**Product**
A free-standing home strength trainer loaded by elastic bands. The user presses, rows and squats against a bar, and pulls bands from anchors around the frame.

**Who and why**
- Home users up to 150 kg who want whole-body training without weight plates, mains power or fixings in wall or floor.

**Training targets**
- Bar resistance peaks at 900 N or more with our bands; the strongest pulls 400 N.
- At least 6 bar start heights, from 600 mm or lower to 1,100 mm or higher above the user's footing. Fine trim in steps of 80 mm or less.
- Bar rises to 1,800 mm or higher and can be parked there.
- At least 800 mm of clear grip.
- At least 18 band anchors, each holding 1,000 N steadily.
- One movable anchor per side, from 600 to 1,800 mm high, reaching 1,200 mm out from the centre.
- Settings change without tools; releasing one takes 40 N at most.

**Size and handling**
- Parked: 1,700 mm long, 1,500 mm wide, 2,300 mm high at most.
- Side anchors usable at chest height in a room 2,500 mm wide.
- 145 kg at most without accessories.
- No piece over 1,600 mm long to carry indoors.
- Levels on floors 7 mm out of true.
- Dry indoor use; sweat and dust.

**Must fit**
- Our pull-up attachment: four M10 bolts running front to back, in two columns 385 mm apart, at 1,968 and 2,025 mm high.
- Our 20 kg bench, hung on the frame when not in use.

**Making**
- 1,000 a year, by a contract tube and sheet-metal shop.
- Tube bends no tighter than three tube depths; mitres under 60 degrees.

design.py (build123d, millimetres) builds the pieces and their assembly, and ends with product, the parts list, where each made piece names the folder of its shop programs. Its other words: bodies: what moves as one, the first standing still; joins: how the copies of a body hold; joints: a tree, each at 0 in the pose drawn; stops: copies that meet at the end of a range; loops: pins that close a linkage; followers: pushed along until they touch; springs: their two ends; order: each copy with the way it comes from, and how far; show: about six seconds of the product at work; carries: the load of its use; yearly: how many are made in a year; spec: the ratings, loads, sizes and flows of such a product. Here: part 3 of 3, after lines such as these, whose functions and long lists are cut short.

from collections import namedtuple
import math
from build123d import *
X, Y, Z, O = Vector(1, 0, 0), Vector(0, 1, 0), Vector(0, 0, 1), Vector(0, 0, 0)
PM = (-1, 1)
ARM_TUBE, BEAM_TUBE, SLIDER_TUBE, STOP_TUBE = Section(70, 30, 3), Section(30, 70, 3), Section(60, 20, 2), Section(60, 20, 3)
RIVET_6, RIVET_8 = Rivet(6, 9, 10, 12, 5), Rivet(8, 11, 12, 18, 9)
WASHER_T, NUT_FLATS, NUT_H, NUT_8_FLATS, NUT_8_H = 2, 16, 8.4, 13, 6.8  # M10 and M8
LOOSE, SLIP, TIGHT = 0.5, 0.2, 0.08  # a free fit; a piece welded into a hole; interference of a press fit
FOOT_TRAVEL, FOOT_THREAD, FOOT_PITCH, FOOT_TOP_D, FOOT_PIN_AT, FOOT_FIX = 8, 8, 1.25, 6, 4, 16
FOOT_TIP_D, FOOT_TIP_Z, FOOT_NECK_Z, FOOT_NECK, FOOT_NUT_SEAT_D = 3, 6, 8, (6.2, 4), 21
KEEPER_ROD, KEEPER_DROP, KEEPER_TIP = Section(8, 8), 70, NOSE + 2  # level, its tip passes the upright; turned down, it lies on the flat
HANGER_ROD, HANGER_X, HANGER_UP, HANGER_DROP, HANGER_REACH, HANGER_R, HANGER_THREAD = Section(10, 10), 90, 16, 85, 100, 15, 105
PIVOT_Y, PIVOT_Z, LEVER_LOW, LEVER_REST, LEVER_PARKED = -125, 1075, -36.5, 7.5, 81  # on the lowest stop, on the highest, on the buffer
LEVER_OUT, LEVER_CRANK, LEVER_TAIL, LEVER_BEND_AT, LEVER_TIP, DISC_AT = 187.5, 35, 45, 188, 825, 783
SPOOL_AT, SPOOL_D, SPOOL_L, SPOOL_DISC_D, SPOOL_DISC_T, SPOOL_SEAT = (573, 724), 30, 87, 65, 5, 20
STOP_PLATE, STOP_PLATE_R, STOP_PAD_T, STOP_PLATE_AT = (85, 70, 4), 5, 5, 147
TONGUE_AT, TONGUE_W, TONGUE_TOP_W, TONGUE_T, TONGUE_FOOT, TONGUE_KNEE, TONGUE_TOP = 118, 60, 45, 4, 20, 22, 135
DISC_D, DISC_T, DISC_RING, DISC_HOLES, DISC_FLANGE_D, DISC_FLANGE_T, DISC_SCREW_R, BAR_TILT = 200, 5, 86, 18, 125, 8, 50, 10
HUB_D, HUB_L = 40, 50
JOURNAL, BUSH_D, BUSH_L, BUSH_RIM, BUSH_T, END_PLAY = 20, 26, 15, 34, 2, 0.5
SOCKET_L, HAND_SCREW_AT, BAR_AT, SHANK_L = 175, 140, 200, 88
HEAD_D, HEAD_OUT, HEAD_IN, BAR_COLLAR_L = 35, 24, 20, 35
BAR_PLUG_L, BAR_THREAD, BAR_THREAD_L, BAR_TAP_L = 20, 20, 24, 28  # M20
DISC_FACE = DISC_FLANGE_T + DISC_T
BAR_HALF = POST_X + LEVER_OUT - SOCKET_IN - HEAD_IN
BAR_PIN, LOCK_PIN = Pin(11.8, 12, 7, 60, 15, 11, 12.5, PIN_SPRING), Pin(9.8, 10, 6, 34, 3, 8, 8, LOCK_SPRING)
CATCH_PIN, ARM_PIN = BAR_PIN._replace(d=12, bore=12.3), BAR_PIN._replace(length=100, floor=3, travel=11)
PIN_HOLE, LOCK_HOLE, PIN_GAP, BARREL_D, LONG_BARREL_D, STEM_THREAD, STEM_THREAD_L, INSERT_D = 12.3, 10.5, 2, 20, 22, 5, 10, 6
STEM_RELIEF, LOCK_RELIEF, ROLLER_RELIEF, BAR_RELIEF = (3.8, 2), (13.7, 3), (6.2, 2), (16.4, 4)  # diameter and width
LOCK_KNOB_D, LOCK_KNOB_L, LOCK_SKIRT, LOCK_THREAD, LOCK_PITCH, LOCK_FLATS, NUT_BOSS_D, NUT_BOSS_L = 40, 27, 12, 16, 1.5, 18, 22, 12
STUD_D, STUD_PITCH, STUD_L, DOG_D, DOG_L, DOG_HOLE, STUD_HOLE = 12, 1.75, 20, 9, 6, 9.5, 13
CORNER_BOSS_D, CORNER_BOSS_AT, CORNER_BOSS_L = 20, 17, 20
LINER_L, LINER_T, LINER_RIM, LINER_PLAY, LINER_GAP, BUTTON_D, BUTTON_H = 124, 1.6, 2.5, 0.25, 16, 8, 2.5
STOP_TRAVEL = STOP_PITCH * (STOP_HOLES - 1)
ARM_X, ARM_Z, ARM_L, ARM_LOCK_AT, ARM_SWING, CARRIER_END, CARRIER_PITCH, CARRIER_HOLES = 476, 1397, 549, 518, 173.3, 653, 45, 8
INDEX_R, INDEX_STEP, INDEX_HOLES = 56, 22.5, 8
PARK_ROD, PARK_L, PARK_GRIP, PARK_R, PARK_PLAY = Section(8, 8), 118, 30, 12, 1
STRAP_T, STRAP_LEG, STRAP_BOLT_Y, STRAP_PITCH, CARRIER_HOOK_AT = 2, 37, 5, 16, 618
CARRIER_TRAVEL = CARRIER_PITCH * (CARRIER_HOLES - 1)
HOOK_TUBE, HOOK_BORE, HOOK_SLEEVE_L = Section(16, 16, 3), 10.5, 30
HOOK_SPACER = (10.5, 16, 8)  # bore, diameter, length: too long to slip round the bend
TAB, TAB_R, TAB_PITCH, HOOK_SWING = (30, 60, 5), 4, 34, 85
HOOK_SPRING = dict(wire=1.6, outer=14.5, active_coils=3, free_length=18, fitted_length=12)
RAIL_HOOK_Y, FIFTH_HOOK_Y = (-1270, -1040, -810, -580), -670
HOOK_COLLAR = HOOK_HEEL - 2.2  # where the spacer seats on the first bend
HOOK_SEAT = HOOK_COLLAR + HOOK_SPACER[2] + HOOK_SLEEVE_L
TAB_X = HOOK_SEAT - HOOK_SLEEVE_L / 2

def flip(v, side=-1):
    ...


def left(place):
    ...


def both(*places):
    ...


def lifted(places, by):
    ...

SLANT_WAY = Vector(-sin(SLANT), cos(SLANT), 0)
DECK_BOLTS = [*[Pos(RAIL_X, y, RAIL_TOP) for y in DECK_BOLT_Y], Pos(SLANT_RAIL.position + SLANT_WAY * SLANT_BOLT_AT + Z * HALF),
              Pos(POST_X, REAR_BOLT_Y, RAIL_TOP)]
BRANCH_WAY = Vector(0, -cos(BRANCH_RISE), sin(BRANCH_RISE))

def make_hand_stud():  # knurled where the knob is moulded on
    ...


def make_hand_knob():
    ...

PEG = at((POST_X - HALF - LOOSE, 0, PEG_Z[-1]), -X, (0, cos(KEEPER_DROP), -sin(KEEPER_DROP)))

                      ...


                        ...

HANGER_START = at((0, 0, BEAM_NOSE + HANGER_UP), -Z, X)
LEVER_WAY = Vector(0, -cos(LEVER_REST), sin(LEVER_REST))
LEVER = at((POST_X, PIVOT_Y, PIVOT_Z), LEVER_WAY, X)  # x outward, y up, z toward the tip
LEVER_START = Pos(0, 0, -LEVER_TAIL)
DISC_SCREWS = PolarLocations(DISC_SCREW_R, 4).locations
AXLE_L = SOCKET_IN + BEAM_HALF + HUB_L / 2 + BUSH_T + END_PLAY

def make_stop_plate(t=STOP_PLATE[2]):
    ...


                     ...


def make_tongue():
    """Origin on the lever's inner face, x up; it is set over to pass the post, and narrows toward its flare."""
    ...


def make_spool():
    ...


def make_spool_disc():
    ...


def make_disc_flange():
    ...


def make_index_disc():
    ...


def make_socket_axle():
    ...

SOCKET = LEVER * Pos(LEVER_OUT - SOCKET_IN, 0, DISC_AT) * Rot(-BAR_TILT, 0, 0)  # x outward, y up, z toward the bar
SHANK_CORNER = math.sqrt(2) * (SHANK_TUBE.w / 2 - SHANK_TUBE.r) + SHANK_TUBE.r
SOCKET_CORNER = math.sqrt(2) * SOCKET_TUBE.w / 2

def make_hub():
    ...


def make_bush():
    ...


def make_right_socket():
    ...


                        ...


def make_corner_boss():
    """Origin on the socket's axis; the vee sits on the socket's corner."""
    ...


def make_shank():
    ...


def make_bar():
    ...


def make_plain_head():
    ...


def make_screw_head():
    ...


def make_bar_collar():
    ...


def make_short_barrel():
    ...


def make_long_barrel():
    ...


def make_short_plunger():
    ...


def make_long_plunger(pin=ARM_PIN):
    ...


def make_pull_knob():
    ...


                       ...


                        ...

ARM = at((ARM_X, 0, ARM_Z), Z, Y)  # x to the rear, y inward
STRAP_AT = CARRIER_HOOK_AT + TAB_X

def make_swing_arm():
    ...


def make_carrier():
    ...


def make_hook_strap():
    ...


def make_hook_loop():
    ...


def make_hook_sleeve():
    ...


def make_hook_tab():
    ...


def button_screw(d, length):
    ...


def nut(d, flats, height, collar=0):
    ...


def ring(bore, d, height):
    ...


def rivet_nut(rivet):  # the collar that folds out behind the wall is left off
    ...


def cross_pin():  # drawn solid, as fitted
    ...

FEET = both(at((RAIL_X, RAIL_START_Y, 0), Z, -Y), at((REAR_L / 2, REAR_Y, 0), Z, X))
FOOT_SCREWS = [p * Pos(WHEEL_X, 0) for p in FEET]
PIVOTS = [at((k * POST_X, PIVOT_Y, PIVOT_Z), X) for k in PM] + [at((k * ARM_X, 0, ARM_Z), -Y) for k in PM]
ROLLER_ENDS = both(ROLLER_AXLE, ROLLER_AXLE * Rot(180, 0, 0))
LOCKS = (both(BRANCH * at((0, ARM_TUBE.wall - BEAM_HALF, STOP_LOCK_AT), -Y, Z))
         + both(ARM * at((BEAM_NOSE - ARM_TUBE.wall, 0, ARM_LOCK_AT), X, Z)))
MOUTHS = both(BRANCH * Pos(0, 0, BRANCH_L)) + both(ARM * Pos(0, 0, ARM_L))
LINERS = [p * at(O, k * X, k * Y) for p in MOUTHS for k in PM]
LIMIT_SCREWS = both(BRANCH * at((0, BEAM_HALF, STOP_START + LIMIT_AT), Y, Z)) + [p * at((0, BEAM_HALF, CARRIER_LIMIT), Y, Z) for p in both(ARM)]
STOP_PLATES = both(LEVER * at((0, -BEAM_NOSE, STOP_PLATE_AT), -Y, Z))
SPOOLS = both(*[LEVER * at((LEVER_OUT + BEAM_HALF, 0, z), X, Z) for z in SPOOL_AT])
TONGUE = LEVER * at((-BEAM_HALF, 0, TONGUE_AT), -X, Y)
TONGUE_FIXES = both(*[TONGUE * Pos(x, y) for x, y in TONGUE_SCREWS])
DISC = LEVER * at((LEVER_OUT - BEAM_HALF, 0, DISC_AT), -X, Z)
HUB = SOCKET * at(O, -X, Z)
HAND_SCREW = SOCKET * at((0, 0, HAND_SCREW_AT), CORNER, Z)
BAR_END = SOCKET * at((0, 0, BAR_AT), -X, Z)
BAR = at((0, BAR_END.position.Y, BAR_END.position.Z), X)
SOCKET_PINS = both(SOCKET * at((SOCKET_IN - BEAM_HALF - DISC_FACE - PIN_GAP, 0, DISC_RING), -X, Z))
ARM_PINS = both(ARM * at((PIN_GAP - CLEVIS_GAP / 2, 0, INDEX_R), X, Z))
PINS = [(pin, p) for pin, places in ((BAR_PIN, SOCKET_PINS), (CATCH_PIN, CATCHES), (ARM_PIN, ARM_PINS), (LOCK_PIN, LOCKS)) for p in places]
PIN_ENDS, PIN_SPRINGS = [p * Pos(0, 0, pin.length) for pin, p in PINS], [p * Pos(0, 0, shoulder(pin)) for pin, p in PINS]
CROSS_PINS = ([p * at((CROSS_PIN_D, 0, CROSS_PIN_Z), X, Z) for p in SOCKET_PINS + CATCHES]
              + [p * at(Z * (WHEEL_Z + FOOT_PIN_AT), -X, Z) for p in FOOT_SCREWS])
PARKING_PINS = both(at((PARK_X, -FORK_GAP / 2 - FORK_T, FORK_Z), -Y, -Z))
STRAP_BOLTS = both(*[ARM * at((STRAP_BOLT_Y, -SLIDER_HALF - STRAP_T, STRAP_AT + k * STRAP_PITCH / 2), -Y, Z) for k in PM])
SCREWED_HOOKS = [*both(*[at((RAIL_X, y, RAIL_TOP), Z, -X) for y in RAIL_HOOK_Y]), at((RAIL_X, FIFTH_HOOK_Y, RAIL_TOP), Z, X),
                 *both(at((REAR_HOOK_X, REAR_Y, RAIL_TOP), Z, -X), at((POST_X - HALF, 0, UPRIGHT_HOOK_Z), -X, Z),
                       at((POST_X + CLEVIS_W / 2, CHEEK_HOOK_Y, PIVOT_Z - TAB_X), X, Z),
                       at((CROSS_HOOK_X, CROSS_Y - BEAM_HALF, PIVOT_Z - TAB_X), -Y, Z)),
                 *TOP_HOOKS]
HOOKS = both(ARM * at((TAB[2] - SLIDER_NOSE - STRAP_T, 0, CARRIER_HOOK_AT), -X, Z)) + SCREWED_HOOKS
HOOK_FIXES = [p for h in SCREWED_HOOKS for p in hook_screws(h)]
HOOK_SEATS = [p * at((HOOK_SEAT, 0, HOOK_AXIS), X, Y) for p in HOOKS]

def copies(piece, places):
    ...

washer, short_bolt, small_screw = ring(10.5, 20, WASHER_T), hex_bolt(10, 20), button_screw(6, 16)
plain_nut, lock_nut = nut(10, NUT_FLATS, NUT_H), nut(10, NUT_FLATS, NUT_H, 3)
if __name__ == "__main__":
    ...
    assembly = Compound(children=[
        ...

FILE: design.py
        *copies(make_lever_cap(), both(LEVER * Pos(LEVER_OUT, 0, LEVER_TIP), LEVER * LEVER_START * Rot(180, 0, 0))),  # Lever cap
        *copies(make_stop_plate(), STOP_PLATES),  # Stop plate
        *copies(make_stop_pad(), lifted(STOP_PLATES, STOP_PLATE[2])),  # Stop pad
        *copies(make_tongue(), both(TONGUE)),  # Tongue
        *copies(small_screw, lifted(TONGUE_FIXES, TONGUE_T)),  # Tongue screw
        *copies(make_spool(), SPOOLS),  # Spool
        *copies(make_spool_disc(), lifted(SPOOLS, SPOOL_L)),  # Spool disc
        *copies(button_screw(8, 16), lifted(SPOOLS, SPOOL_L + SPOOL_DISC_T)),  # Spool screw
        *copies(make_socket_axle(), lifted(both(DISC), -BEAM_TUBE.w)),  # Socket axle
        *copies(make_disc_flange(), both(DISC)),  # Disc flange

        *copies(make_index_disc(), lifted(both(DISC), DISC_FLANGE_T)),  # Index disc
        *copies(ring(JOURNAL + 0.1, 28, WASHER_T), lifted(both(DISC), DISC_FACE)),  # Thrust washer
        *copies(button_screw(6, 12), lifted(both(*[DISC * p for p in DISC_SCREWS]), DISC_FACE)),  # Disc screw
        *copies(ring(8.4, 30, WASHER_T), lifted(both(DISC), AXLE_L - BEAM_TUBE.w)),  # Axle washer
        *copies(button_screw(8, 16), lifted(both(DISC), AXLE_L - BEAM_TUBE.w + WASHER_T)),  # Axle screw
        *copies(make_hub(), both(HUB)),  # Hub
        *copies(make_bush(), lifted(both(HUB, HUB * Rot(180, 0, 0)), HUB_L / 2)),  # Bush
        left(SOCKET) * make_left_socket(),  # Left socket-1
        SOCKET * make_right_socket(),  # Right socket-1
        *copies(make_corner_boss(), both(HAND_SCREW)),  # Corner boss
        *copies(make_hand_stud(), lifted(both(HAND_SCREW), SHANK_CORNER)),  # Hand stud
        *copies(make_hand_knob(), lifted(both(HAND_SCREW), SHANK_CORNER + STUD_L)),  # Hand knob
        *copies(make_shank(), both(SOCKET * Pos(0, 0, BAR_AT))),  # Shank
        left(BAR_END) * make_plain_head(),  # Plain head-1
        BAR_END * make_screw_head(),  # Screw head-1
        BAR * Pos(0, 0, BAR_HALF) * make_bar_collar(),  # Bar collar-1
        BAR * make_bar(),  # Bar-1
        *copies(make_short_barrel(), SOCKET_PINS),  # Short barrel
        *copies(make_short_plunger(), SOCKET_PINS),  # Short plunger
        *copies(make_long_barrel(), ARM_PINS),  # Long barrel
        *copies(make_long_plunger(), ARM_PINS),  # Long plunger
        *copies(make_pin_spring(), PIN_SPRINGS[:6]),  # Pin spring
        *copies(cross_pin(), CROSS_PINS),  # Cross pin
        *copies(make_pull_knob(), PIN_ENDS[:6]),  # Pull knob
        *copies(ring(STEM_THREAD, INSERT_D, -STEM_THREAD_L), [p * Rot(180, 0, 0) for p in PIN_ENDS]),  # Knob insert
        *copies(make_swing_arm(), both(ARM)),  # Swing arm
        *copies(make_carrier(), both(ARM)),  # Carrier
        *copies(make_carrier_cap(), both(ARM * Pos(0, 0, CARRIER_END))),  # Carrier cap
        *copies(make_hook_strap(), both(ARM * Pos(0, 0, STRAP_AT))),  # Hook strap
        *copies(button_screw(6, 35), STRAP_BOLTS),  # Strap screw
        *copies(nut(6, 10, 5.2, 1.8), [p * Pos(0, 0, -SLIDER_TUBE.h - 2 * STRAP_T) * Rot(180, 0, 0) for p in STRAP_BOLTS]),  # Strap nut
        *copies(make_hook_tab(), [p * Pos(TAB_X, 0) for p in SCREWED_HOOKS]),  # Hook tab
        *copies(rivet_nut(RIVET_8), HOOK_FIXES),  # Hook rivet nut
        *copies(button_screw(8, 25), lifted(HOOK_FIXES, TAB[2])),  # Hook screw
        *copies(make_hook_sleeve(), lifted(HOOK_SEATS, -HOOK_SLEEVE_L)),  # Hook sleeve
        *copies(make_hook_loop(), HOOKS),  # Hook loop
        *copies(ring(*HOOK_SPACER), lifted(HOOK_SEATS, HOOK_COLLAR - HOOK_SEAT)),  # Hook spacer
        *copies(make_hook_spring(), HOOK_SEATS),  # Hook spring
        *copies(lock_nut, lifted(HOOK_SEATS, HOOK_SPRING["fitted_length"])),  # Hook nut
    ])


# Names of copies; s is -1 on the left and 1 on the right
SIDE = {-1: "left", 1: "right"}


def own(piece, s, n=1, first=1):
    return [f"{piece}-{first + n * (s > 0) + k}" for k in range(n)]


def handed(piece, s):
    return [f"{SIDE[s].title()} {piece}-1"]


def every(piece, n, first=1):
    return [f"{piece}-{first + k}" for k in range(n)]


def each(s, *pieces, n=1, first=1):
    return [copy for piece in pieces for copy in own(piece, s, n, first)]


def made(material, finish, *pieces, **more):
    return {p: {"folder": p.lower().replace(" ", "_"), "material": material, "finish": finish, **more} for p in pieces}


def bought(name, *pieces, **more):
    return {p: {"bought": name, **more} for p in pieces}


def thread(male, d, pitch, start, end):
    return [{"male": male, "d": d, "pitch": pitch, "from": [0, 0, start], "to": [0, 0, end]}]


def put(copies, way=Z, travel=30, **more):
    return {"put": copies, "from": list(way), "travel": travel, **more}


def group(name, first, *steps):
    return {"group": name, "steps": [{"put": first}, *steps]}


def out(place):
    return place.z_axis.direction


STEEL, STRONG, TEMPERED = "mild steel S235", "structural steel S355", "alloy steel 42CrMo4"
POWDER, ZINC, PLASTIC = "light grey paint", "zinc steel", "dark grey plastic"
pieces = {
    **made(STEEL, POWDER, "Front deck", "Middle deck", "Rear deck", "Rib", "Short rib", "Left front rail", "Right front rail", "Left slant rail",
           "Right slant rail", "Left rear rail", "Right rear rail", "Nut plate", "Deck sleeve", "Bolt sleeve", "Rail flange", "Rear tube",
           "Rear pad", "Saddle", "Spigot", "Left brace", "Right brace", "Splice shell", "Top sleeve", "Top nut plate", "Cheek", "Hook cheek",
           "Clevis spacer", "Clevis back", "Buffer stem", "Catch barrel", "Stub", "Outrigger", "Fork", "Cross plate", "Cross leg", "Cross tube",
           "Top member", "Bench bar", "Bench plate", "Stop plate", "Tongue", "Spool disc", "Disc flange", "Hub", "Left socket", "Right socket",
           "Short barrel", "Pivot boss", "Medium rib"),
    **made(STRONG, POWDER, "Left upright", "Right upright", "Left branch", "Right branch", "Left post", "Right post", "Stub pad",
           "Left index bracket", "Right index bracket", "Left lever", "Right lever", "Swing arm", "Long barrel", "Index disc", "Spool",
           "Socket axle"),
    **made(STEEL, POWDER, "Nut boss", threads=thread(False, LOCK_THREAD, LOCK_PITCH, 0, NUT_BOSS_L)),
    **made(STEEL, POWDER, "Corner boss", threads=thread(False, STUD_D, STUD_PITCH, SOCKET_CORNER, CORNER_BOSS_AT + CORNER_BOSS_L)),
    **made(STEEL, ZINC, "Slider end", "Peg pin", "Peg collar", "Peg barrel", "Parking pin", "Hook strap", "Hook sleeve", "Foot screw", "Pad plate"),
    **made(STEEL, ZINC, "Lock barrel", threads=thread(True, LOCK_THREAD, LOCK_PITCH, 0, NUT_BOSS_L - LOCK_RELIEF[1])),
    **made(STRONG, ZINC, "Stop slider", "Roller axle", "Carrier", "Peg keeper", "Hook tab"),
    **made(TEMPERED, ZINC, "Bench hanger", threads=thread(True, 10, 1.5, HANGER_START.position.Z, HANGER_START.position.Z - HANGER_THREAD)),
    **made(STRONG, "chrome", "Bar", "Shank", "Plain head"),
    **made(STRONG, "chrome", "Screw head", threads=thread(True, BAR_THREAD, 2.5, HEAD_IN + BAR_RELIEF[1], HEAD_IN + BAR_THREAD_L)),
    **made(STRONG, "chrome", "Bar collar", threads=thread(False, BAR_THREAD, 2.5, 0, -BAR_TAP_L)),
    **made("steel C45", ZINC, "Pivot axle", "Short plunger", "Long plunger", "Lock plunger", "Catch bolt"),
    **made("steel C45", ZINC, "Hand stud", threads=thread(True, STUD_D, STUD_PITCH, 0, STUD_L)),
    **made(TEMPERED, ZINC, "Hook loop"),
    **made("spring steel", "blackened steel", "Pin spring", "Lock spring", "Hook spring"),
    **made("PP-GF30", PLASTIC, "Foot"),
    **made("TPE", PLASTIC, "Post cap", "Lever cap", "Carrier cap", "Peg cap"),
    **made("PA6", PLASTIC, "Thumbwheel", "Lock knob", "Hand knob", "Pull knob"),
    **made("acetal (POM)", PLASTIC, "Liner", "Bush", "Roller"),
    **made("rubber NR", "black rubber", "Foot pad", "Buffer", "Stop pad"),
    # Every screw without a lock nut, and every knob on a plunger, goes in with medium thread-locker; no join lists it
    **bought("ISO4017 M10x20", "Flange bolt", "Saddle bolt", "Cross bolt", "Top bolt"),
    **{p: {"bought": f"ISO4017 M10x{n}"} for p, n in (("Deck bolt", 55), ("Bench bolt", 60), ("Splice bolt", 65),
                                                       ("Long bolt", 100), ("Pivot bolt", 120), ("Arm bolt", 130))},
    **bought("ISO7089 M10", "Deck washer", "Flange washer", "Saddle washer", "Splice washer", "Cross washer", "Top washer", "Bench washer",
             "Pivot washer"),
    **bought("ISO7040 M10", "Splice nut", "Bench nut", "Hanger lock nut", "Pivot nut", "Hook nut"),
    **bought("ISO7040 M8", "Roller nut"), **bought("ISO7040 M6", "Strap nut"),
    **bought("ISO4032 M10", "Hanger nut", "Long bolt nut"), **bought("ISO4032 M8", "Foot nut"),
    **bought("ISO7380 M6x16", "Tongue screw", "Foot fixing screw"), **bought("ISO7380 M6x12", "Disc screw"),
    **bought("ISO7380 M6x10", "Limit screw"), **bought("ISO7380 M6x35", "Strap screw"),
    **bought("ISO7380 M8x16", "Spool screw", "Axle screw"), **bought("ISO7380 M8x25", "Hook screw"),
    **bought("INSERT M5x10", "Knob insert"),  # a knurled insert for moulding in
    **bought("flanged sintered bronze bush ISO 2795 25 x 32 x 25, oiled", "Pivot bush", material="sintered bronze", finish="bronze"),
    **bought("spring pin ISO 8752 3 x 12", "Cross pin", material="spring steel", finish="blackened steel"),
    **bought("weld nut DIN 929 M10", "Weld nut", material=STEEL, finish=POWDER, threads=thread(False, 10, 1.5, 0, 8)),
    **{p: {"bought": f"rivet nut M{r.thread}, small countersunk head, grip {grip}", "material": STEEL, "finish": ZINC,
           "threads": thread(False, r.thread, pitch, -r.thread_at, -r.length)}
       for p, r, pitch, grip in (("Rivet nut", RIVET_6, 1, "0.5 to 3"), ("Hook rivet nut", RIVET_8, 1.25, "1.5 to 4.5"))},
    **{p: {"bought": name, "material": STEEL, "finish": ZINC} for p, name in (
        ("Curved washer", "curved washer M10, R22.5"), ("Hanger washer", "curved washer M10, R15"),
        ("Roller washer", "large washer ISO 7093 8.4 x 24 x 2"), ("Axle washer", "large washer 8.4 x 30 x 2"),
        ("Thrust washer", "support washer DIN 988 20 x 28 x 2"), ("Hook spacer", "spacer sleeve M10, 10.5 x 16 x 8"))},
}
bodies, joins, joints, stops, springs, groups = {"frame": []}, [], [], [], [], []


def join(kind, base, *others):
    joins.extend([base[0], other, kind] for copies in others for other in copies)


def joint(name, kind, on, members, place, span=None, axis=None, **more):
    bodies[name] = members
    joints.append({"name": name, "type": kind, "on": on, "moves": name, "at": list(place.position), "axis": list(axis or out(place)),
                   **({"range": span} if span else {}), **more})


def stop(name, value, a, b):
    stops.append({"joint": name, "at": value, "between": a + b})


def spring(copy, place, fitted, fixed, moving):
    bodies[fixed[0]] += copy
    ends = [list(place.position), list((place * Pos(0, 0, fitted)).position)]
    springs.append({"copy": copy[0], "from": [fixed[0], ends[fixed[1]]], "to": [moving, ends[1 - fixed[1]]]})


def moulded_on(insert, piece, way):
    join("overmould", insert, piece)
    groups.append(group(piece[0], insert, put(piece, way, 50)))
    return f"@{piece[0]}"


def index_pin(name, on, plunger, barrel, k):
    """A sprung plunger in its barrel; returns the steps that fit it. Those that work in pairs have a cross pin, and turn onto a rest."""
    (pin, mouth), insert, slide = PINS[k], [f"Knob insert-{k + 1}"], name
    knob, coil = ([f"{p}-{k % 6 + 1}"] for p in (("Lock knob", "Lock spring") if pin is LOCK_PIN else ("Pull knob", "Pin spring")))
    steps = [put(coil, -out(mouth), 110), put(plunger, -out(mouth), 130)]
    if pin in (BAR_PIN, CATCH_PIN):
        cross, slide = [f"Cross pin-{k + 1}"], f"{name}.slide"
        joint(name, "turn-slide", on, plunger + knob + insert + cross, mouth, {"slide": [0, pin.travel], "turn": [0, 90]}, after={slide: pin.travel})
        join("press", plunger, cross)
        steps.append(put(cross, out(CROSS_PINS[k]), 15))
    else:
        joint(name, "slide", on, plunger + knob + insert, mouth, [0, pin.travel])
    spring(coil, PIN_SPRINGS[k], pin.spring["fitted_length"], (on, 1), name)
    stop(slide, 0, knob, barrel)
    stop(slide, pin.travel, plunger, barrel)
    return [*steps, put([moulded_on(insert, knob, out(mouth))], out(mouth), 25)]

def telescope(name, on, k, outer, slider, start, members, span):
    """A slider with its liners, limit screw and sprung lock; returns the steps that fit it."""
    screw, boss, barrel, plunger = ([f"{p}-{k + 1}"] for p in ("Limit screw", "Nut boss", "Lock barrel", "Lock plunger"))
    bodies[on] += every("Liner", 2, 2 * k + 1) + screw + boss + barrel
    groups.append(group(f"{name} lock", barrel, *index_pin(f"{name} lock", on, plunger, barrel, 6 + k)))
    joint(name, "slide", on, slider + members, MOUTHS[k], span, after={f"{name} lock": LOCK_PIN.travel}, holds_by=plunger + slider)
    stop(name, span[1], slider, screw)
    join("weld", outer, boss)
    way = out(MOUTHS[k])
    liners = [{"put": [f"Liner-{j + 1}"], "path": [list(-out(LINERS[j]) * (BUTTON_H + LOOSE)), list(way * (LINER_L + 5))]}
              for j in (2 * k, 2 * k + 1)]
    return [*liners, put(start, way, 500), put(screw, out(LIMIT_SCREWS[k]), 12), put([f"@{name} lock"], out(LOCKS[k]))]

def pivot(k, tube):
    """Boss, bushes and axle; returns the steps that fit them and the copies that turn."""
    boss, bushes, way = [f"Pivot boss-{k + 1}"], every("Pivot bush", 2, 2 * k + 1), out(PIVOTS[k])
    join("weld", tube, boss)
    join("press", boss, bushes)
    return [put(bushes[:1], way), put(bushes[1:], -way), put([f"Pivot axle-{k + 1}"], way, 95)], boss + bushes


def hook(k, on, base):
    """A loop in its sleeve, kept where it is set by the spring under its nut; returns its group."""
    loop, collar, coil, hook_nut, sleeve = ([f"Hook {p}-{k + 1}"] for p in ("loop", "spacer", "spring", "nut", "sleeve"))
    name, way = f"hook {k + 1}", out(HOOK_SEATS[k])
    # It turns a little further, until the loop meets what carries it or a screw head; the range is what all hooks share
    joint(name, "hinge", on, loop + collar + hook_nut, HOOK_SEATS[k], [-HOOK_SWING, HOOK_SWING], holds_by=collar + sleeve)
    spring(coil, HOOK_SEATS[k], HOOK_SPRING["fitted_length"], (on, 0), name)
    join("weld", base, sleeve)
    groups.append(group(f"{name} loop", loop, put(collar, way, 65)))
    groups.append(group(name, base, put(sleeve, out(HOOKS[k])), put([f"@{name} loop"], -way, 60), put(coil, way), put(hook_nut, way)))
    return f"@{name}"


def bolted(washers, bolts, way, travel):
    return [put(washers, way, travel), put(bolts, way, travel)]


def riveted(host, nuts, way):
    """Sets rivet nuts in a wall; returns the step."""
    join("crimp", host, nuts)
    return put(nuts, way, 20)


def pivot_bolt(k, bolt):
    way = out(PIVOTS[k])
    return (bolted([f"Pivot washer-{2 * k + 1}"], bolt, way, 132)
            + bolted([f"Pivot washer-{2 * k + 2}"], [f"Pivot nut-{k + 1}"], -way, 100))


def levelling_foot(k, tube_end):
    """A foot with its screw and swivel pad; returns the steps that fix it to the tube."""
    foot, wheel, foot_nut, pad, plate, screw = ([f"{p}-{k + 1}"] for p in ("Foot", "Thumbwheel", "Foot nut", "Foot pad", "Pad plate", "Foot screw"))
    name, way, turns, pin = f"foot {k + 1}", FEET[k].x_axis.direction, 360 * FOOT_TRAVEL / FOOT_PITCH, [f"Cross pin-{k + 5}"]
    joint(name, "screw", "frame", wheel + screw + pin, FOOT_SCREWS[k], [0, turns], -Z, pitch=FOOT_PITCH)
    joint(f"{name} pad", "hinge", name, pad + plate, FOOT_SCREWS[k] * Pos(0, 0, FOOT_NECK_Z))
    stop(name, turns, wheel, foot)
    join("press", pin, screw, wheel)
    join("press", foot, foot_nut)  # a light fit: the deep hexagon keys the nut and the load holds it in its seat
    groups.append(group(name, foot, put(foot_nut, -Z), put(wheel, -way, 80), put(screw, -Z, 60), put(pin, -way, 60),
                        put([moulded_on(plate, pad, -Z)], -Z)))
    return [riveted(tube_end, [f"Rivet nut-{k + 1}"], -Z), put([f"@{name}"], way, 80), put([f"Foot fixing screw-{k + 1}"], -Z)]


# Decks and members that span both sides. All welds are MIG; a nut plate is only tacked at its end, and its bolts hold it
for name, ribs, bolts in (("Front deck", every("Rib", 2), (0, 1)), ("Middle deck", every("Rib", 3, 3), (2, 3)),
                          ("Rear deck", ["Rib-6", "Medium rib-1", "Short rib-1"], (4, 5, 6))):
    nuts = [own("Weld nut", s, len(DECK_BOLTS))[k] for s in PM for k in bolts]
    join("weld", [f"{name}-1"], ribs, nuts)
    groups.append(group(name.lower(), [f"{name}-1"], put(nuts, -Z), put(ribs, -Z)))
join("weld", ["Rear tube-1"], every("Rear pad", 2))
join("weld", ["Cross tube-1"], every("Cross leg", 2))
join("weld", ["Bench bar-1"], every("Bench plate", 2))
join("weld", ["Bar-1"], ["Plain head-1", "Bar collar-1"])
groups += [
    group("cross member", ["Cross tube-1"], put(every("Cross leg", 2), -Y), put(every("Cross plate", 2), -Y)),
    group("bench bar", ["Bench bar-1"], *[put(own("Bench plate", s), s * X) for s in PM]),
    # The shanks are welded on in one jig with the screw head tight, so that they lie parallel whenever it is screwed home
    group("bar", ["Bar-1"], put(["Bar collar-1"], X), put(["Plain head-1"], -X), put(["Screw head-1"], X), put(every("Shank", 2), -out(SOCKET)))]
rails, posts, levers, hand_screws, arms, hooks = [], [], [], [], [], []
feet = [levelling_foot(k, [host]) for k, host in enumerate(("Left front rail-1", "Rear tube-1", "Right front rail-1", "Rear tube-1"))]
groups.append(group("rear tube", ["Rear tube-1"], put(every("Rear pad", 2), -Y), *feet[1], *feet[3]))
# The hand screws press each shank into its socket's far corner. Undone, they let the bar slide out
# and each lever move alone; here bar, screws and sockets are one body
BAR_BODY = ["Bar-1", "Bar collar-1", "Plain head-1", "Screw head-1"]
for s in PM:
    BAR_BODY += handed("socket", s) + own("Bush", s, 2) + each(s, "Hub", "Corner boss", "Hand stud", "Hand knob", "Shank", "Short barrel")
LEVER_RANGE = [LEVER_LOW - LEVER_REST, LEVER_PARKED - LEVER_REST]


def pair(name, value):
    return {f"{side} {name}": value for side in SIDE.values()}


for s in PM:
    side, i, outward = SIDE[s], int(s > 0), s * X

    # Rail and upright
    slant, rear, branch, upright = (handed(p, s) for p in ("slant rail", "rear rail", "branch", "upright"))
    plates, saddles, shells = ([[copy] for copy in own(p, s, 2)] for p in ("Nut plate", "Saddle", "Splice shell"))
    sleeves = own("Deck sleeve", s, len(DECK_BOLTS))
    join("weld", handed("front rail", s), sleeves[:-2])
    join("weld", slant, plates[0], sleeves[-2:-1], handed("front rail", s), rear)
    join("weld", rear, plates[1], sleeves[-1:], own("Rail flange", s))
    join("weld", upright, saddles[1], own("Spigot", s), branch)
    join("weld", handed("brace", s), saddles[0], shells[0])
    join("weld", own("Cross leg", s), own("Cross plate", s))
    groups += [
        group(f"{side} rail", slant, put(plates[0], -flip(SLANT_WAY, s), 180), put(handed("front rail", s), -Y), put(rear, Y),
              put(plates[1], Y, 140), put(own("Rail flange", s), Y), put(sleeves, -Z, 45), *feet[2 * i]),
        group(f"{side} upright", upright, put(saddles[1], -Z), put(own("Spigot", s), Z, 90), put(branch, BRANCH_WAY),
              put(own("Nut boss", s), outward)),
        group(f"{side} brace", handed("brace", s), put(saddles[0], -Z), put(shells[0], -outward))]
    rails += [put([f"@{side} rail"], Z, 50)]

    # Lever stop and peg
    slider, axle = own("Stop slider", s), own("Roller axle", s)
    join("weld", own("Slider end", s), slider, axle)
    groups.append(group(f"{side} slider", slider, put(own("Slider end", s), BRANCH_WAY), put(axle, BRANCH_WAY)))
    posts += [put([f"@{side} upright"]), *bolted(own("Saddle washer", s, 8)[4:], own("Saddle bolt", s, 8)[4:], Z, 25)]
    posts += telescope(f"{side} stop", "frame", i, branch, slider, [f"@{side} slider"],
                       each(s, "Slider end", "Roller axle") + each(s, "Roller washer", "Roller nut", n=2), [-STOP_TRAVEL, 0])
    stop(f"{side} stop", -STOP_TRAVEL, slider, upright)
    for k in (2 * i, 2 * i + 1):
        joint(f"roller {k + 1}", "hinge", f"{side} stop", [f"Roller-{k + 1}"], ROLLER_ENDS[k])
        posts += [put([f"{p}-{k + 1}"], out(ROLLER_ENDS[k]), 25) for p in ("Roller", "Roller washer", "Roller nut")]
    peg = both(PEG)[i]
    # With its keeper level the peg also pulls out, and goes into any of the three holes; only its turn is listed
    joint(f"{side} peg", "hinge", "frame", each(s, "Peg pin", "Peg collar", "Peg barrel", "Peg keeper", "Peg cap"), peg, [0, 2 * KEEPER_DROP], X)
    stop(f"{side} peg", 0, own("Peg keeper", s), upright)
    join("weld", own("Peg collar", s), each(s, "Peg pin", "Peg barrel", "Peg keeper"))
    join("press", own("Peg barrel", s), own("Peg cap", s))
    groups.append(group(f"{side} peg", own("Peg collar", s), put(own("Peg pin", s), outward), put(own("Peg barrel", s), -outward),
                        put(own("Peg keeper", s), peg.x_axis.direction, 40), put(own("Peg cap", s), -outward)))
    arms.append(put([f"@{side} peg"], -outward, 100, turn={"at": list(peg.position), "axis": list(X), "angle": KEEPER_DROP}))

    # Post and splice
    post, spacers, cheeks = handed("post", s), own("Clevis spacer", s, 2), each(s, "Cheek", "Hook cheek")
    sleeves, bracket = own("Bolt sleeve", s, 2), handed("index bracket", s)
    join("weld", post, spacers, sleeves, own("Top sleeve", s, 2),
         each(s, "Top nut plate", "Clevis back", "Buffer stem", "Catch barrel", "Stub pad", "Outrigger"))
    joins += [[spacer, cheek, "weld"] for spacer, cheek in zip(spacers, cheeks)]
    join("weld", own("Clevis back", s), cheeks)
    join("weld", own("Stub", s), own("Stub pad", s), bracket)
    join("weld", own("Outrigger", s), own("Fork", s))
    join("press", post, own("Post cap", s))
    join("press", own("Buffer stem", s), own("Buffer", s))
    catch = index_pin(f"{side} catch", "frame", own("Catch bolt", s), own("Catch barrel", s), 2 + i)
    groups.append(group(
        f"{side} post", post, put(own("Top nut plate", s), Z, 120), put(own("Top sleeve", s, 2), -Y, 90), put(sleeves, outward, 45),
        put(own("Catch barrel", s), outward, 50), put(own("Buffer stem", s), -Y), put(own("Clevis back", s), Y), put(spacers, -Y),
        put(cheeks[:1], -outward), put(cheeks[1:], outward),
        *[put(own(p, s), outward) for p in ("Stub pad", "Stub", "Outrigger", "Fork")], put(bracket, outward),
        put(own("Post cap", s)), put(own("Buffer", s), -Y), *catch))
    posts += [put([f"@{side} brace"], Z, 160), *bolted(own("Saddle washer", s, 8)[:4], own("Saddle bolt", s, 8)[:4], Z, 25),
              put([f"@{side} post"], Z, 90), put(shells[1], Y, 70),
              *bolted(own("Splice washer", s, 2), own("Splice bolt", s, 2), outward, 66),
              *bolted(own("Splice washer", s, 2, 5), own("Splice nut", s, 2), -outward, 150),
              *bolted(own("Curved washer", s, 2), own("Long bolt", s, 2), Y, 105),
              *[{"put": two, "path": [list(-Y * 30), list(-outward * 150)]} for two in (own("Curved washer", s, 2, 5), own("Long bolt nut", s, 2))]]

    # Lever and socket
    lever, socket, hub = handed("lever", s), handed("socket", s), own("Hub", s)
    bushes, turning = pivot(i, lever)
    tongue_nuts = riveted(lever, own("Rivet nut", s, 3, len(FEET) + 1), -outward)
    joint(f"{side} lever", "hinge", "frame", lever + turning + tongue_nuts["put"] + own("Tongue screw", s, 3) + own("Disc screw", s, 4)
          + each(s, "Lever cap", "Spool", "Spool disc", "Spool screw", n=2)
          + each(s, "Stop plate", "Stop pad", "Tongue", "Socket axle", "Disc flange", "Index disc", "Thrust washer", "Axle washer", "Axle screw"),
          PIVOTS[i], LEVER_RANGE, -X, holds_by="hand", after={**pair("stop lock", LOCK_PIN.travel), **pair("stop", -STOP_TRAVEL)})
    # The lever lies on the rollers at each hole of its stop, and at 0 on the highest; only the lowest is listed
    stop(f"{side} lever", LEVER_RANGE[0], own("Stop pad", s), own("Roller", s, 2)[:1])
    stop(f"{side} lever", LEVER_RANGE[1], lever, own("Buffer", s))
    if s < 0:
        joint("bar", "hinge", "left lever", BAR_BODY, left(HUB), axis=-X, holds_by=["Short plunger-1", "Index disc-1"],
              after=pair("bar pin.slide", BAR_PIN.travel))
    join("weld", lever, own("Spool", s, 2), each(s, "Stop plate", "Socket axle", "Disc flange"))
    join("glue", own("Stop plate", s), own("Stop pad", s))
    join("press", lever, own("Lever cap", s, 2))
    join("weld", socket, hub, each(s, "Short barrel", "Corner boss"))
    join("press", hub, own("Bush", s, 2))
    join("weld", own("Shank", s), ["Screw head-1" if i else "Plain head-1"])
    corner, pin = flip(out(HAND_SCREW), s), index_pin(f"{side} bar pin", "bar", own("Short plunger", s), own("Short barrel", s), i)
    groups += [
        group(f"{side} socket", socket, put(hub, -out(SOCKET)), put(own("Short barrel", s), -outward, 60), put(own("Corner boss", s), corner),
              put(own("Bush", s, 2)[:1], -outward), put(own("Bush", s, 2)[1:], outward), *pin),
        group(f"{side} lever", lever, put(turning[:1], outward, 70), put(own("Stop plate", s), -Z), put(own("Socket axle", s), outward, 110),
              put(own("Disc flange", s), -outward, 80), put(own("Spool", s, 2), outward), *bushes, put(own("Stop pad", s), -Z),
              put(own("Lever cap", s, 2)[:1], LEVER_WAY), put(own("Lever cap", s, 2)[1:], -LEVER_WAY),
              *bolted(own("Spool disc", s, 2), own("Spool screw", s, 2), outward, 20),
              tongue_nuts, *bolted(own("Tongue", s), own("Tongue screw", s, 3), -outward, 20),
              put(own("Index disc", s), -outward, 80), put(own("Disc screw", s, 4), -outward), put(own("Thrust washer", s), -outward, 70),
              put([f"@{side} socket"], -outward, 70), *bolted(own("Axle washer", s), own("Axle screw", s), -outward, 20))]
    levers += [put([f"@{side} lever"], LEVER_WAY, 75), *pivot_bolt(i, own("Pivot bolt", s))]
    hand_screws.append(put([moulded_on(own("Hand stud", s), own("Hand knob", s), corner)], corner))

    # Swing arm
    arm, carrier, strap = own("Swing arm", s), own("Carrier", s), own("Hook strap", s)
    bushes, turning = pivot(2 + i, arm)
    joint(f"{side} parking pin", "slide", "frame", own("Parking pin", s), PARKING_PINS[i], [0, PARK_L + 5], loose=True)
    joint(f"{side} arm", "hinge", "frame", arm + turning + own("Long barrel", s), PIVOTS[2 + i], [0, ARM_SWING], s * Y,
          after={f"{side} parking pin": PARK_L + 5, f"{side} arm pin": ARM_PIN.travel}, holds_by=own("Long plunger", s) + bracket)
    stop(f"{side} arm", 0, arm, own("Fork", s))
    stop(f"{side} arm", ARM_SWING, arm, handed("brace", s))
    join("weld", arm, own("Long barrel", s))
    join("press", carrier, own("Carrier cap", s))
    slide = telescope(f"{side} carrier", f"{side} arm", 2 + i, arm, carrier, carrier,
                      each(s, "Carrier cap", "Hook strap", "Hook sleeve") + each(s, "Strap screw", "Strap nut", n=2), [0, CARRIER_TRAVEL])
    stop(f"{side} carrier", 0, carrier, own("Limit screw", s, first=3))
    groups.append(group(f"{side} arm", arm, put(turning[:1], -Z), put(own("Long barrel", s), Y, 100), put(own("Nut boss", s, first=3), Y),
                        *bushes, *slide, put(own("Carrier cap", s)), put([hook(i, f"{side} carrier", strap)], -Y, 50),
                        put(own("Strap screw", s, 2), outward, 40), put(own("Strap nut", s, 2), -outward)))
    arms += [put([f"@{side} arm"], outward, 110), *pivot_bolt(2 + i, own("Arm bolt", s)), put(own("Parking pin", s), -Y, PARK_L + 5),
             *index_pin(f"{side} arm pin", f"{side} arm", own("Long plunger", s), own("Long barrel", s), 4 + i)]

HOOK_HOSTS = [*["Left front rail-1"] * len(RAIL_HOOK_Y), *["Right front rail-1"] * (len(RAIL_HOOK_Y) + 1),
              *[host for s in PM for host in ("Rear tube-1", *handed("upright", s), *own("Hook cheek", s), "Cross tube-1")], *["Top member-1"] * 2]
for k, host in enumerate(HOOK_HOSTS):
    way = out(SCREWED_HOOKS[k])
    hooks += [riveted([host], every("Hook rivet nut", 2, 2 * k + 1), way), put([hook(k + 2, "frame", [f"Hook tab-{k + 1}"])], way, 120),
              put(every("Hook screw", 2, 2 * k + 1), way, 120)]

order = [
    *groups, {"put": ["@middle deck"]}, put(["@front deck"], -Y), put(["@rear deck"], Y), *rails,
    *bolted(every("Deck washer", 14), every("Deck bolt", 14), Z, 60),
    put(["@rear tube"], Y), *bolted(every("Flange washer", 4), every("Flange bolt", 4), -Y, 25), *posts,
    put(["@cross member"], Y), *bolted(every("Cross washer", 8), every("Cross bolt", 8), Y, 25), put(["@bench bar"], Z, 350),
    *[step for s in PM for step in bolted(own("Bench washer", s, 2), own("Bench bolt", s, 2), -s * X, 61)
      + bolted(own("Bench washer", s, 2, 5), own("Bench nut", s, 2), s * X, 16)],
    *[group(f"{SIDE[s]} hanger", own("Bench hanger", s), put(own("Hanger nut", s), Z, 110), put(own("Hanger washer", s), Z, 110)) for s in PM],
    put(["@left hanger", "@right hanger"], -Z, 100), put(every("Hanger washer", 2, 3), Z, 20), put(every("Hanger lock nut", 2), Z, 20),
    put(["Top member-1"], Z, 120), *[step for s in PM for step in bolted(own("Top washer", s, 2), own("Top bolt", s, 2), -s * X, 25)],
    *levers, put(["@bar"], out(SOCKET), 70), *hand_screws, *arms, *hooks]


product = {
    "name": "Band-loaded home training frame", "yearly": 1000,
    "pieces": pieces, "bodies": bodies, "joins": joins, "joints": joints, "stops": stops, "springs": springs, "order": order,
    "loops": [{"between": ["right lever", "bar"], "at": list(HUB.position), "axis": list(X)}],
    "followers": [{"joint": f"{SIDE[s]} catch.slide", "between": each(s, "Catch bolt", "Tongue"), "toward": -1} for s in PM],
    "show": [{"move": {"left lever": 55}, "seconds": 1.2}, {"move": {"left lever": 0}, "seconds": 1},
             {"move": {**pair("parking pin", PARK_L + 5), **pair("arm pin", ARM_PIN.travel)}, "seconds": 0.6},
             {"move": pair("arm", 2 * INDEX_STEP), "seconds": 1}, {"move": pair("arm pin", 0), "seconds": 0.3},
             {"move": {"left lever": LEVER_RANGE[1]}, "seconds": 1.8}],
    "carries": [{"on": ["Middle deck-1"], "newtons": 1500}],
    "spec": {"size": [1340, 1540, 2060], "grams": 152500,
             "work": [{"drive": "left lever", "by": "arm", "out": "right lever", "travel": LEVER_PARKED - LEVER_LOW}],
             "loads": [{"on": "Hook loop-3", "newtons": 1000, "way": [0, 0, 1]}, {"on": "Hook loop-2", "newtons": 1000, "way": [0, -1, 0]},
                       {"on": "Hook loop-21", "newtons": 1000, "way": [0, 0, -1]}, {"on": "Spool-4", "newtons": 1000, "way": [0, 0, -1]}]},
}
